We keep getting calls from warehouses with old gravity conveyors whose rollers are dented or seized, and they want replacements they can fit themselves. So I'd like us to make one: a plain roller for lines where cartons and totes are pushed by hand or run down a slope as gentle as 3 percent. The frame is what it is: 254 mm between the side rails, rails about 3 mm thick, hex holes 11.3 to 11.8 mm across flats. Some old frames have spread by up to 5 mm in total, and the roller mustn't drop out of those. It has to be 48.3 mm in diameter to sit level with its neighbours. One person should be able to swap it without tools, with no more than 45 N of hand force. Some lines stand only 80 mm apart, so there's little room at the side.

Figure on 1,000 N on one roller, spread across its width, at 0.25 m/s, for 2,000 running hours without anyone servicing it. Cartons get dropped on these things, and hands and cardboard brush past the ends. The docks are damp and unheated, down to -10 °C. Keep it under 1.3 kg, because people carry boxes of them.

We'd sell about 20,000 a year, and it has to cost us less than $7 to make, all in. Remember we're a tube and bar shop: we can't bore or ream a part once it has been formed, and there's one person on assembly, so nothing that needs adjusting at the bench.

# The design

## What the frame and the cartons ask for

The rails offer only hex holes, so the axle stands still and the tube turns round it. A centred 1,000 N puts 500 N on each end. At 0.25 m/s a 48.3 mm tube turns at about 99 rpm.

A 3 percent slope gives 1,000 N of cartons only 30 N of drive, so friction matters more than strength. The other hard demands are fitting without tools in a narrow aisle, and staying put in a spread frame.

## Choices that settle the layout

| Question | Option | Result |
|---|---|---|
| Getting into the rails | Loose axle, pinned outside | Must be drawn out whole, over 254 mm sideways; the aisle has 80 mm |
| | **Axle that slides against a spring** | One end goes in flush, then springs out |
| Rolling | Plain plastic bushes | At friction 0.2 on a 6.4 mm journal radius, drag is 0.2 × 6.4 / 24.15 = 5.3% of load; the slope gives 3% |
| | Ground ball bearings | Roll well, but need a hex adaptor and a finer seat, which works against $7 |
| | **Unground flanged ball bearings with a hex bore** | Cheap and ready to fit |
| Seating the bearing | Thick pipe with a 40.9 mm bore, 3.68 mm wall | Roller weighs about 1.4 kg; limit 1.3 kg |
| | Separate end housings | 40,000 more pieces a year |
| | **Tube ends closed in to form the seats** | No extra piece |

## Tube: a wall for dents, ends for bearings

Bending hardly loads the tube. With 1,000 N at mid-span between ball rows 234.8 mm apart, stress is 58,700 N mm / 4,305 mm³ = 14 MPa. A 1.5 mm wall would see only 23 MPa. Dropped cartons decide it: resistance to local denting goes roughly with wall squared, so 2.8 mm is about 3.5 times better than 1.5 mm, and the mass limit allows it.

The stock bore is 42.7 mm and the bearing body 41 mm, so the bearing would rattle with 0.85 mm a side. Both ends are therefore swaged. The outside curves from 48.3 to 44.6 mm over the last 11 mm, a 7.7 percent reduction that ductile steel takes. The curve also gives hands and cartons a rounded shoulder.

We can't ream afterwards, so a plug in the swaging die sizes the seat to 40.9 ±0.03 mm. With a body of 41 +0.1/0 mm, interference is 0.07 to 0.23 mm. The seat is 5.5 mm long with its 0.2 mm lead-in, matching the casing's straight wall. The balls run 3 mm in, close to its middle, so the load doesn't rock the bearing. The flange lands on the tube's end and sets the depth without adjustment.

## Axle: stroke, stops and spread rails

The hubs measure 250.8 mm over their faces, leaving 1.6 mm to each rail. They stand still, so touching a rail rubs nothing that turns, and the turning cover still clears the rail by 2 mm.

The axle is 11.11 mm hex bar, 292 mm long, standing 20.6 mm out of each hub. In a frame spread by 5 mm, with the roller hard against one rail, the other end still reaches 20.6 - 8.2 = 12.4 mm past the rail's inner face.

That is also the worst bending case for a centred load: 484 N × 17.7 mm / 128 mm³ = 67 MPa at the staked dents, against a yield of 235 MPa. The dents are notches and every carton repeats the load, so a fatigue sum is still due.

Two pairs of staked dimples replace turned grooves and clips. One pair carries the washer. The other meets the back of the far bearing's inner race and centres the axle. Each dimple stands 1.2 mm above the bar's corner and overlaps the race's bore by about 1.1 mm.

A 3 mm hole runs through the flats, 5 mm from the axle end opposite the spring, for a hitch pin outside the rail. Without the pin, a hard knock on that end can drive it the 19 mm out of its rail, or 12 mm in a spread frame, as only the spring resists, with about 32 N or 27 N at the end. The hole begins 20.6 - 5 - 1.5 = 14.1 mm from the hub, and a 3 mm rail ends at most 8.2 + 3 = 11.2 mm from it, so the pin goes in even there. Driven against the rail, a 2.5 mm pin keeps 5 - 1.5 + 2.5 = 6 mm of axle outside it.

## Spring: light to the thumb, long enough to clear

The spring has 1.3 mm wire, 16.2 mm outside diameter and ten active coils. Its rate is 80,000 × 1.3⁴ / (8 × 14.9³ × 10) = 0.86 N/mm. It is 60 mm free and 41.5 mm fitted, so it pushes with 16 N at rest and 34 N when the axle is flush. It closes at 16.9 mm and 37 N, 4 mm beyond flush, so the coils never stop the axle short.

It bears on the washer and on the back of one inner race, which stands 2.5 mm clear of the casing. Both stand still, so nothing rubs as the tube turns.

## Materials and processes at 20,000 a year

| Piece | Material | Process | What it asks of the shape |
|---|---|---|---|
| Tube | Galvanised steel DX51D | Sawn, ends faced, chamfered and taper-bored, then swaged on plugs; bare edges given zinc-rich paint, seats kept clean | Stock size; all cutting before forming; one die serves other lengths |
| Axle | Mild steel S235 hex bar, zinc finish | Sawn, ends chamfered, cross hole drilled and deburred, staked, zinc-plated, oiled | Each dimple takes its metal from a dent beside it |
| Spring | Spring steel, hard-drawn wire | Coiled, oiled | Closed, unground ends; 0.4 mm a side over the bar's corners |
| Washer | Steel DC01, zinc finish | Blanked and pierced, tumbled | Rounded corners in the hex hole |
| Bearings, 2 | Steel, with hardened inner races and balls | Bought | 41 mm body, 7/16 in hex bore, 580 N each |
| Hitch pin, in the box | Spring steel, zinc finish | Bought | 2.5 mm wire, its bent leg closing round the bar |

The bearings come shut and oiled. Oil stays thinner than grease in a cold dock. Each holds eleven 6.35 mm balls.

## Putting it together

1. Press the first bearing into the tube, by its rim, until the flange meets the end.
2. Slide the washer, then the spring, onto the staked axle.
3. Pass the axle through the tube, spring end first, into that bearing.
4. Slide the second bearing onto the axle and press it home, which preloads the spring.
5. Check spin, axle return and length over the hubs.
6. Pack a hitch pin with each roller, to be fitted by hand once the axle is through its rail.

## Check against the brief

- **Frame and diameter:** met. 250.8 mm goes between rails at 254 mm; 11.11 mm hex fits 11.3 to 11.8 mm holes and cannot turn in them; the tube is 48.3 mm.
- **Spread frame:** met at rest, with 9.4 mm of axle left beyond a 3 mm rail. Against a knock, the hitch pin keeps 6 mm outside the rail; its strength is to be tested.
- **1,000 N spread across the width:** met, at 500 N a bearing against 580 N. The load's centre must stay within about 18 mm of mid-width; a heavy tote on one end overloads that bearing. The buyer must say whether such totes run on these lines; if so, a bearing rated above 580 N is needed.
- **3 percent slope:** to be tested. Estimated drag is 0.15 N m at full load, or 0.15 / 0.02415 = 6 N at the surface, against 30 N of drive.
- **0.25 m/s for 2,000 hours, and -10 °C:** to be tested with the chosen bearing.
- **Dropped cartons:** to be tested, for dents in the tube and shock on the bearings, once the buyer gives a mass and a drop height.
- **Hand force under 45 N:** met for the axle, 34 N at flush and 37 N at the last stop; the hitch pin's own push and pull are to be tested.
- **Swap without tools:** missed on paper in the tightest holes, elsewhere to be tested. A thumb can't follow the axle through a 3 mm rail, so to take a roller out, the hitch pin is pulled and the far end must be drawn outward by hand. The bar also tilts only 3 to 4 degrees in an 11.3 mm hole through 3 mm, so the free end rises at most 254 × tan 4° = 18 mm, and the tube, 24 mm in radius, can't pass over a stiff rail. The fixed stop at the far race must give way to a second spring, so that the other axle end can draw in too; that end then needs a hitch pin of its own. Even then the axle must pass over the rail, whose top may stand at most 18 - 6 = 12 mm above the centre of such a hole, so that height must be asked of the buyer.
- **80 mm between lines:** met for the axle's travel; room for a hand, also to fit and pull the hitch pin, is to be tested. The far axle end reaches at most 42 mm beyond its rail, and a neighbour's 18 mm, 60 mm in all.
- **Hands and cardboard at the ends:** not shown. Curved shoulders, a bevelled tube edge and chamfered axle ends help, but a spread frame opens up to 8.2 + 5 = 13.2 mm between the turning tube end and the rail, to be tried with a finger probe; whether the pin catches a sleeve or a carton flap is to be tested.
- **Damp:** not met yet, and to be tested. The tube's cut ends lose their zinc and an axle that is only oiled can rust, so the axle is zinc-plated after staking and the tube's bare edges get zinc-rich paint. The bearing cover leaves 0.6 mm round the hub: it stops falling dirt, not water. The spring is still bare oiled wire and must change to zinc-coated wire. If the test shows water seizing the bearing, it needs a seal, which adds drag.
- **Under 1.3 kg:** met, 1.18 kg: tube 0.75, axle 0.25, bearings 0.17, spring and washer 0.01.
- **20,000 a year, no reaming after forming, no bench adjustment:** the last two are met by the process and the flanges, provided a trial batch shows that the die holds ±0.03 mm. The volume isn't shown: one person's assembly time per roller must be measured and multiplied by 20,000.
- **$7:** not costed; prices for bearings, steel, plating and labour must be summed before release. The rust protection and the hitch pin add to it. Unground bearings, swaged seats and staked stops serve it.

Besides these points, one danger and one doubt remain open. The hitch pin guards only a roller whose fitter puts it in; without it, a hard knock can drive the axle out of its rail, and cartons could then fall on someone. A note in the box must say to fit it, but can't make sure of it: either the axle gets a catch that locks by itself, or the buyer must say whether a loose pin will do. Before release the pin also needs a knock test in a spread frame. And the bearings' hold rests on the press fit alone; I estimate 2.5 kN to push one out, to be tested, against 37 N from the spring.

The model that follows has the pin's hole but not the pin, which goes in only once the roller is in its rails, and it has no second spring, zinc-coated spring wire or bearing seal.

design.py (build123d, millimetres) builds the pieces and their assembly, and ends with product, the parts list, where each made piece names the folder of its shop programs. Its other words: bodies: what moves as one, the first standing still; joins: how the copies of a body hold; joints: a tree, each at 0 in the pose drawn; stops: copies that meet at the end of a range; springs: their two ends; order: each copy with the way it comes from, and how far; show: about six seconds of the product at work; stands: false if it is held, hung or bolted down; mounted: what a wall, door or bench holds; part_of: the larger machine; carries: the load of its use; yearly: how many are made in a year; spec: the ratings, loads, sizes and flows of such a product; turn: leaves its place by turning.

FILE: design.py
from math import cos, radians, tan

from build123d import *


BETWEEN_FRAMES = 254
FRAME_GAP = 1.6
HUB_X = BETWEEN_FRAMES / 2 - FRAME_GAP

# Bearing, bought shut and oiled: z runs outward from the back of its flange
BEARING = "flanged conveyor ball bearing, unground, oiled, 7/16 in hex bore, 1.615 in press-in body (41 +0.1/0), 580 N"
CASING_D = 41  # the size for the 40.9 bore of 1 1/2 in schedule 40 pipe
CASING_L = 8
SHEET = 0.8
FLOOR_R = 2.5  # leads into the seat
RIM_D = 43.2
RIM_H = 2.2
FLANGE_R = 0.4
CURL_R = 1
LIP_D = 38
DOME_FOOT_D = 33
DOME_TOP_D = 29.5
DOME_H = 2.2
DOME_R = 1.6
HUB_D = 17
HUB_R = 0.8
HUB_OUT = 5
HUB_IN = 10.5  # the spring's seat stands clear of the casing
HUB_HOLE_D = HUB_D + 1.2
MOUTH_D = 13.6
BALL_D = 6.35  # 1/4 in
BALLS = 11
BALL_CIRCLE = 23.4  # 0.92 in
BALL_Z = -3  # under the middle of the seat
BALL_PLAY = 0.05  # to each raceway
RING_BORE = 26
RACE_D = 19.5
RACE_W = 7
RACE_AF = 11.35  # slides on 7/16 in hex

# Tube: 1.9 in x 12 gauge; its ends are swaged to seats, then the bearings are pressed in up to their flanges
TUBE_D = 48.3
TUBE_WALL = 2.8
TUBE_X = HUB_X - HUB_OUT
NOSE_D = 44.6
NOSE_L = 11
BEVEL_W = 1  # the cut edge of the tube, behind the bearing's rim
BEVEL_L = BEVEL_W * tan(radians(30))
PRESS = 0.1  # interference on the smallest casing
SEAT_D = CASING_D - PRESS  # +-0.03, sized on the swaging die's plug instead of reamed
SEAT_L = CASING_L - FLOOR_R  # the casing's whole straight wall
SEAT_LEAD = 0.2

# Spring and washer
WIRE = 1.3
SPRING_D = 16.2
SPRING_COILS = 10
SPRING_FREE = 60
SPRING_L = 41.5
SPRING_SOLID = (SPRING_COILS + 3) * WIRE  # closed, unground ends
WASHER_D = 20
WASHER_AF = 11.5
WASHER_T = 1.5
WASHER_R = 0.8  # corners of the hex hole
STOP_X = TUBE_X - HUB_IN
WASHER_X = SPRING_L - STOP_X

# Axle: 7/16 in hex bar, ASTM A108, for the hex holes of a roller frame
AXLE_AF = 11.11
AXLE_L = 292
AXLE_END_D = 10.4
EDGE = 0.3
FLUSH = AXLE_L / 2 - HUB_X  # the stroke that frees the roller from its rail
STROKE = SPRING_L - SPRING_SOLID  # the closed coils are the stop
CORNER_R = AXLE_AF / 2 / cos(radians(30))
DIMPLE_H = 1.2
DIMPLE_W = 3
DIMPLE_L = 2
DENT_L = 4.5
DENT_H = 1.6
PIN_HOLE_D = 3  # for a 2.5 mm hitch pin, packed with the roller and fitted outside the rail
PIN_HOLE_X = AXLE_L / 2 - 5  # clears the rail of a spread frame

AXIS_Z = TUBE_D / 2
ORBIT = (1 + BALL_D / BALL_CIRCLE) / 2  # turns of a ball row for each turn of the tube
RATED_N = 1160


def make_tube():
    outer, bore, seat = TUBE_D / 2, TUBE_D / 2 - TUBE_WALL, SEAT_D / 2
    with BuildPart() as tube:
        with BuildSketch(Plane.XZ):
            with BuildLine():
                wall = Polyline((bore, TUBE_X - NOSE_L), (bore, 0), (outer, 0), (outer, TUBE_X - NOSE_L))
                nose = TangentArc(wall @ 1, (NOSE_D / 2, TUBE_X - BEVEL_L), tangent=(0, 1))
                mouth = Polyline(nose @ 1, (NOSE_D / 2 - BEVEL_W, TUBE_X), (seat + SEAT_LEAD, TUBE_X), (seat, TUBE_X - SEAT_LEAD), (seat, TUBE_X - SEAT_L))
                TangentArc(wall @ 0, mouth @ 1, tangent=(0, 1))
            make_face()
            mirror(about=Plane.XZ)
        revolve(axis=Axis.Z)
    return tube.part


def make_axle_bar():
    point = CORNER_R - AXLE_END_D / 2
    with BuildPart() as bar:
        Cylinder(CORNER_R + EDGE, AXLE_L)
        chamfer(bar.edges().filter_by(GeomType.CIRCLE), point + EDGE)
        with BuildSketch():
            RegularPolygon(CORNER_R, 6)
        extrude(amount=AXLE_L / 2, both=True, mode=Mode.INTERSECT)
    return bar.part


def make_axle():
    with BuildPart() as axle:
        add(make_axle_bar())
        with BuildSketch(Plane.XZ):
            with Locations((0, PIN_HOLE_X)):
                Circle(PIN_HOLE_D / 2)
        extrude(amount=AXLE_AF, both=True, mode=Mode.SUBTRACT)
        # Two opposite corners are staked up at the washer's seat and at the stop
        for z, back in ((WASHER_X + WASHER_T, 1), (STOP_X, -1)):
            foot, end = z + back * DIMPLE_L, z + back * (DIMPLE_L + DENT_L)
            with BuildSketch(Plane.XZ):
                Polygon((CORNER_R - DENT_H, foot), (CORNER_R, foot), (CORNER_R, end), align=None)
                mirror(about=Plane.YZ)
            extrude(amount=AXLE_AF / 2, both=True, mode=Mode.SUBTRACT)
            with BuildSketch(Plane.XZ):
                Polygon((CORNER_R - DENT_H, z), (CORNER_R + DIMPLE_H, z), (CORNER_R + DIMPLE_H, (z + foot) / 2), (CORNER_R - DENT_H, foot), align=None)
                mirror(about=Plane.YZ)
            extrude(amount=DIMPLE_W / 2, both=True)
    return axle.part


def make_casing():
    """All of the bearing that turns with the tube: cup, rolled rim, cover and outer raceway."""
    top = SHEET + DOME_H
    with BuildPart() as casing:
        with BuildSketch(Plane.XZ):
            with BuildLine():
                cup = FilletPolyline((HUB_HOLE_D / 2, -CASING_L), (CASING_D / 2, -CASING_L), (CASING_D / 2, 0), radius=FLOOR_R)
                flange = FilletPolyline(cup @ 1, (RIM_D / 2, 0), (RIM_D / 2, RIM_H / 2), radius=FLANGE_R)
                rim = FilletPolyline(flange @ 1, (RIM_D / 2, RIM_H), (LIP_D / 2, RIM_H), (LIP_D / 2, SHEET), radius=CURL_R)
                cover = FilletPolyline(rim @ 1, (DOME_FOOT_D / 2, SHEET), (DOME_TOP_D / 2, top), (HUB_HOLE_D / 2, top), radius=DOME_R)
                Line(cover @ 1, cup @ 0)
            make_face()
        revolve(axis=Axis.Z)
        with Locations((0, 0, BALL_Z)):
            Cylinder(RING_BORE / 2, 2 * (CASING_L - SHEET + BALL_Z), mode=Mode.SUBTRACT)
            Torus(BALL_CIRCLE / 2, BALL_D / 2 + BALL_PLAY, mode=Mode.SUBTRACT)
    return casing.part


def make_inner_race():
    with BuildPart() as race:
        with BuildSketch(Plane.XY.offset(-HUB_IN)):
            Circle(HUB_D / 2)
        extrude(amount=HUB_IN + HUB_OUT)
        fillet(race.edges().sort_by(Axis.Z)[-1], HUB_R)
        with Locations((0, 0, BALL_Z)):
            Cylinder(RACE_D / 2, RACE_W)
            Torus(BALL_CIRCLE / 2, BALL_D / 2 + BALL_PLAY, mode=Mode.SUBTRACT)
        with BuildSketch():
            RegularPolygon(RACE_AF / 2, 6, major_radius=False)
        extrude(amount=HUB_IN, both=True, mode=Mode.SUBTRACT)
        with Locations((0, 0, HUB_OUT)):
            CounterSinkHole(AXLE_AF / 2, MOUTH_D / 2, counter_sink_angle=90)
    return race.part


def make_washer():
    with BuildPart() as washer:
        with BuildSketch():
            Circle(WASHER_D / 2)
        extrude(amount=WASHER_T)
        with BuildSketch() as hole:
            RegularPolygon(WASHER_AF / 2, 6, major_radius=False)
            fillet(hole.vertices(), WASHER_R)
        extrude(amount=WASHER_T, mode=Mode.SUBTRACT)
    return washer.part


def make_spring():
    with BuildPart() as spring:
        with BuildSketch():
            Circle(SPRING_D / 2)
            Circle(SPRING_D / 2 - WIRE, mode=Mode.SUBTRACT)
        extrude(amount=SPRING_L)
    return spring.part


def make_ball():
    with BuildPart() as ball:
        Sphere(BALL_D / 2)
    return ball.part


def on_axis(x, way=1):
    return Location((x, 0, AXIS_Z), (0, 90 * way, 0))


def ball_row(n):
    return [f"Ball-{(n - 1) * BALLS + k + 1}" for k in range(BALLS)]


def press_in(n, way):
    return {"put": [f"Casing-{n}", f"Inner race-{n}", *ball_row(n)], "from": [way, 0, 0], "travel": 50}


if __name__ == "__main__":
    casing, race, ball = make_casing(), make_inner_race(), make_ball()
    ends = [on_axis(way * TUBE_X, way) for way in (-1, 1)]
    rows = [end * Pos(0, 0, BALL_Z) for end in ends]
    assembly = Compound(children=[
        on_axis(0) * make_tube(),  # Tube-1
        on_axis(0) * make_axle(),  # Axle-1
        on_axis(-STOP_X) * make_spring(),  # Spring-1
        on_axis(WASHER_X) * make_washer(),  # Washer-1
        *[end * casing for end in ends],  # Casing
        *[end * race for end in ends],  # Inner race
        *[row * place * ball for row in rows for place in PolarLocations(BALL_CIRCLE / 2, BALLS)],  # Ball
    ])

product = {
    "name": "Gravity conveyor roller, 1.9 in x 10 in, sprung 7/16 in hex axle",
    "yearly": 20000,
    "pieces": {
        "Tube": {"folder": "tube", "material": "galvanised steel DX51D", "finish": "zinc steel"},
        "Axle": {"folder": "axle", "material": "mild steel S235", "finish": "zinc steel"},  # plated after staking
        "Spring": {"folder": "spring", "material": "spring steel", "finish": "steel"},  # hard-drawn wire
        "Washer": {"folder": "washer", "material": "steel DC01", "finish": "zinc steel"},
        "Casing": {"bought": BEARING, "material": "steel", "finish": "zinc steel", "grams": 61},
        "Inner race": {"bought": BEARING, "material": "hardened steel", "finish": "zinc steel", "grams": 15},
        "Ball": {"bought": BEARING, "material": "hardened steel", "finish": "chrome", "grams": 1}},
    "bodies": {
        "hubs": ["Inner race-1", "Inner race-2"],  # two separate races, kept in step by the hex axle
        "axle": ["Axle-1", "Washer-1", "Spring-1"],
        "shell": ["Tube-1", "Casing-1", "Casing-2"],
        **{f"balls {n}": ball_row(n) for n in (1, 2)}},
    "joins": [[f"Casing-{n}", "Tube-1", "press"] for n in (1, 2)],
    "joints": [
        {"name": "turn", "type": "hinge", "on": "hubs", "moves": "shell", "at": [0, 0, AXIS_Z], "axis": [1, 0, 0]},
        {"name": "push", "type": "slide", "on": "hubs", "moves": "axle", "at": [0, 0, AXIS_Z], "axis": [-1, 0, 0], "range": [0, STROKE]},
        *[{"name": f"orbit {n}", "type": "hinge", "on": "hubs", "moves": f"balls {n}", "at": [way * (TUBE_X + BALL_Z), 0, AXIS_Z], "axis": [1, 0, 0]} for n, way in ((1, -1), (2, 1))]],
    "stops": [{"joint": "push", "at": 0, "between": ["Axle-1", "Inner race-2"]},
              {"joint": "push", "at": STROKE, "between": ["Spring-1", "Inner race-1"]}],
    "springs": [{"copy": "Spring-1", "from": ["hubs", [-STOP_X, 0, AXIS_Z]], "to": ["axle", [WASHER_X, 0, AXIS_Z]]}],
    "order": [
        {"put": ["Tube-1"]},
        press_in(1, -1),
        {"group": "sprung axle", "steps": [
            {"put": ["Axle-1"]},
            {"put": ["Washer-1"], "from": [-1, 0, 0], "travel": 90},
            {"put": ["Spring-1"], "from": [-1, 0, 0], "travel": 90}]},
        {"put": ["@sprung axle"], "from": [1, 0, 0], "travel": AXLE_L},
        press_in(2, 1)],
    "show": [
        {"move": {"push": FLUSH}, "seconds": 1.2},
        {"move": {"push": 0}, "seconds": 0.6},
        {"move": {"turn": 1080, "orbit 1": 1080 * ORBIT, "orbit 2": 1080 * ORBIT}, "seconds": 4, "steady": True}],
    "carries": [{"on": ["Tube-1"], "newtons": RATED_N}],
    "stands": False,
    "mounted": ["Axle-1"],
    "part_of": "gravity roller conveyor",
    "spec": {
        "size": [AXLE_L, TUBE_D, TUBE_D],
        "grams": 1180,
        "mates": [["Axle-1", "hex roller"]],
        "loads": [{"on": "Tube-1", "newtons": RATED_N, "way": [0, 0, -1], "at": [0, 0, TUBE_D]}]},
}
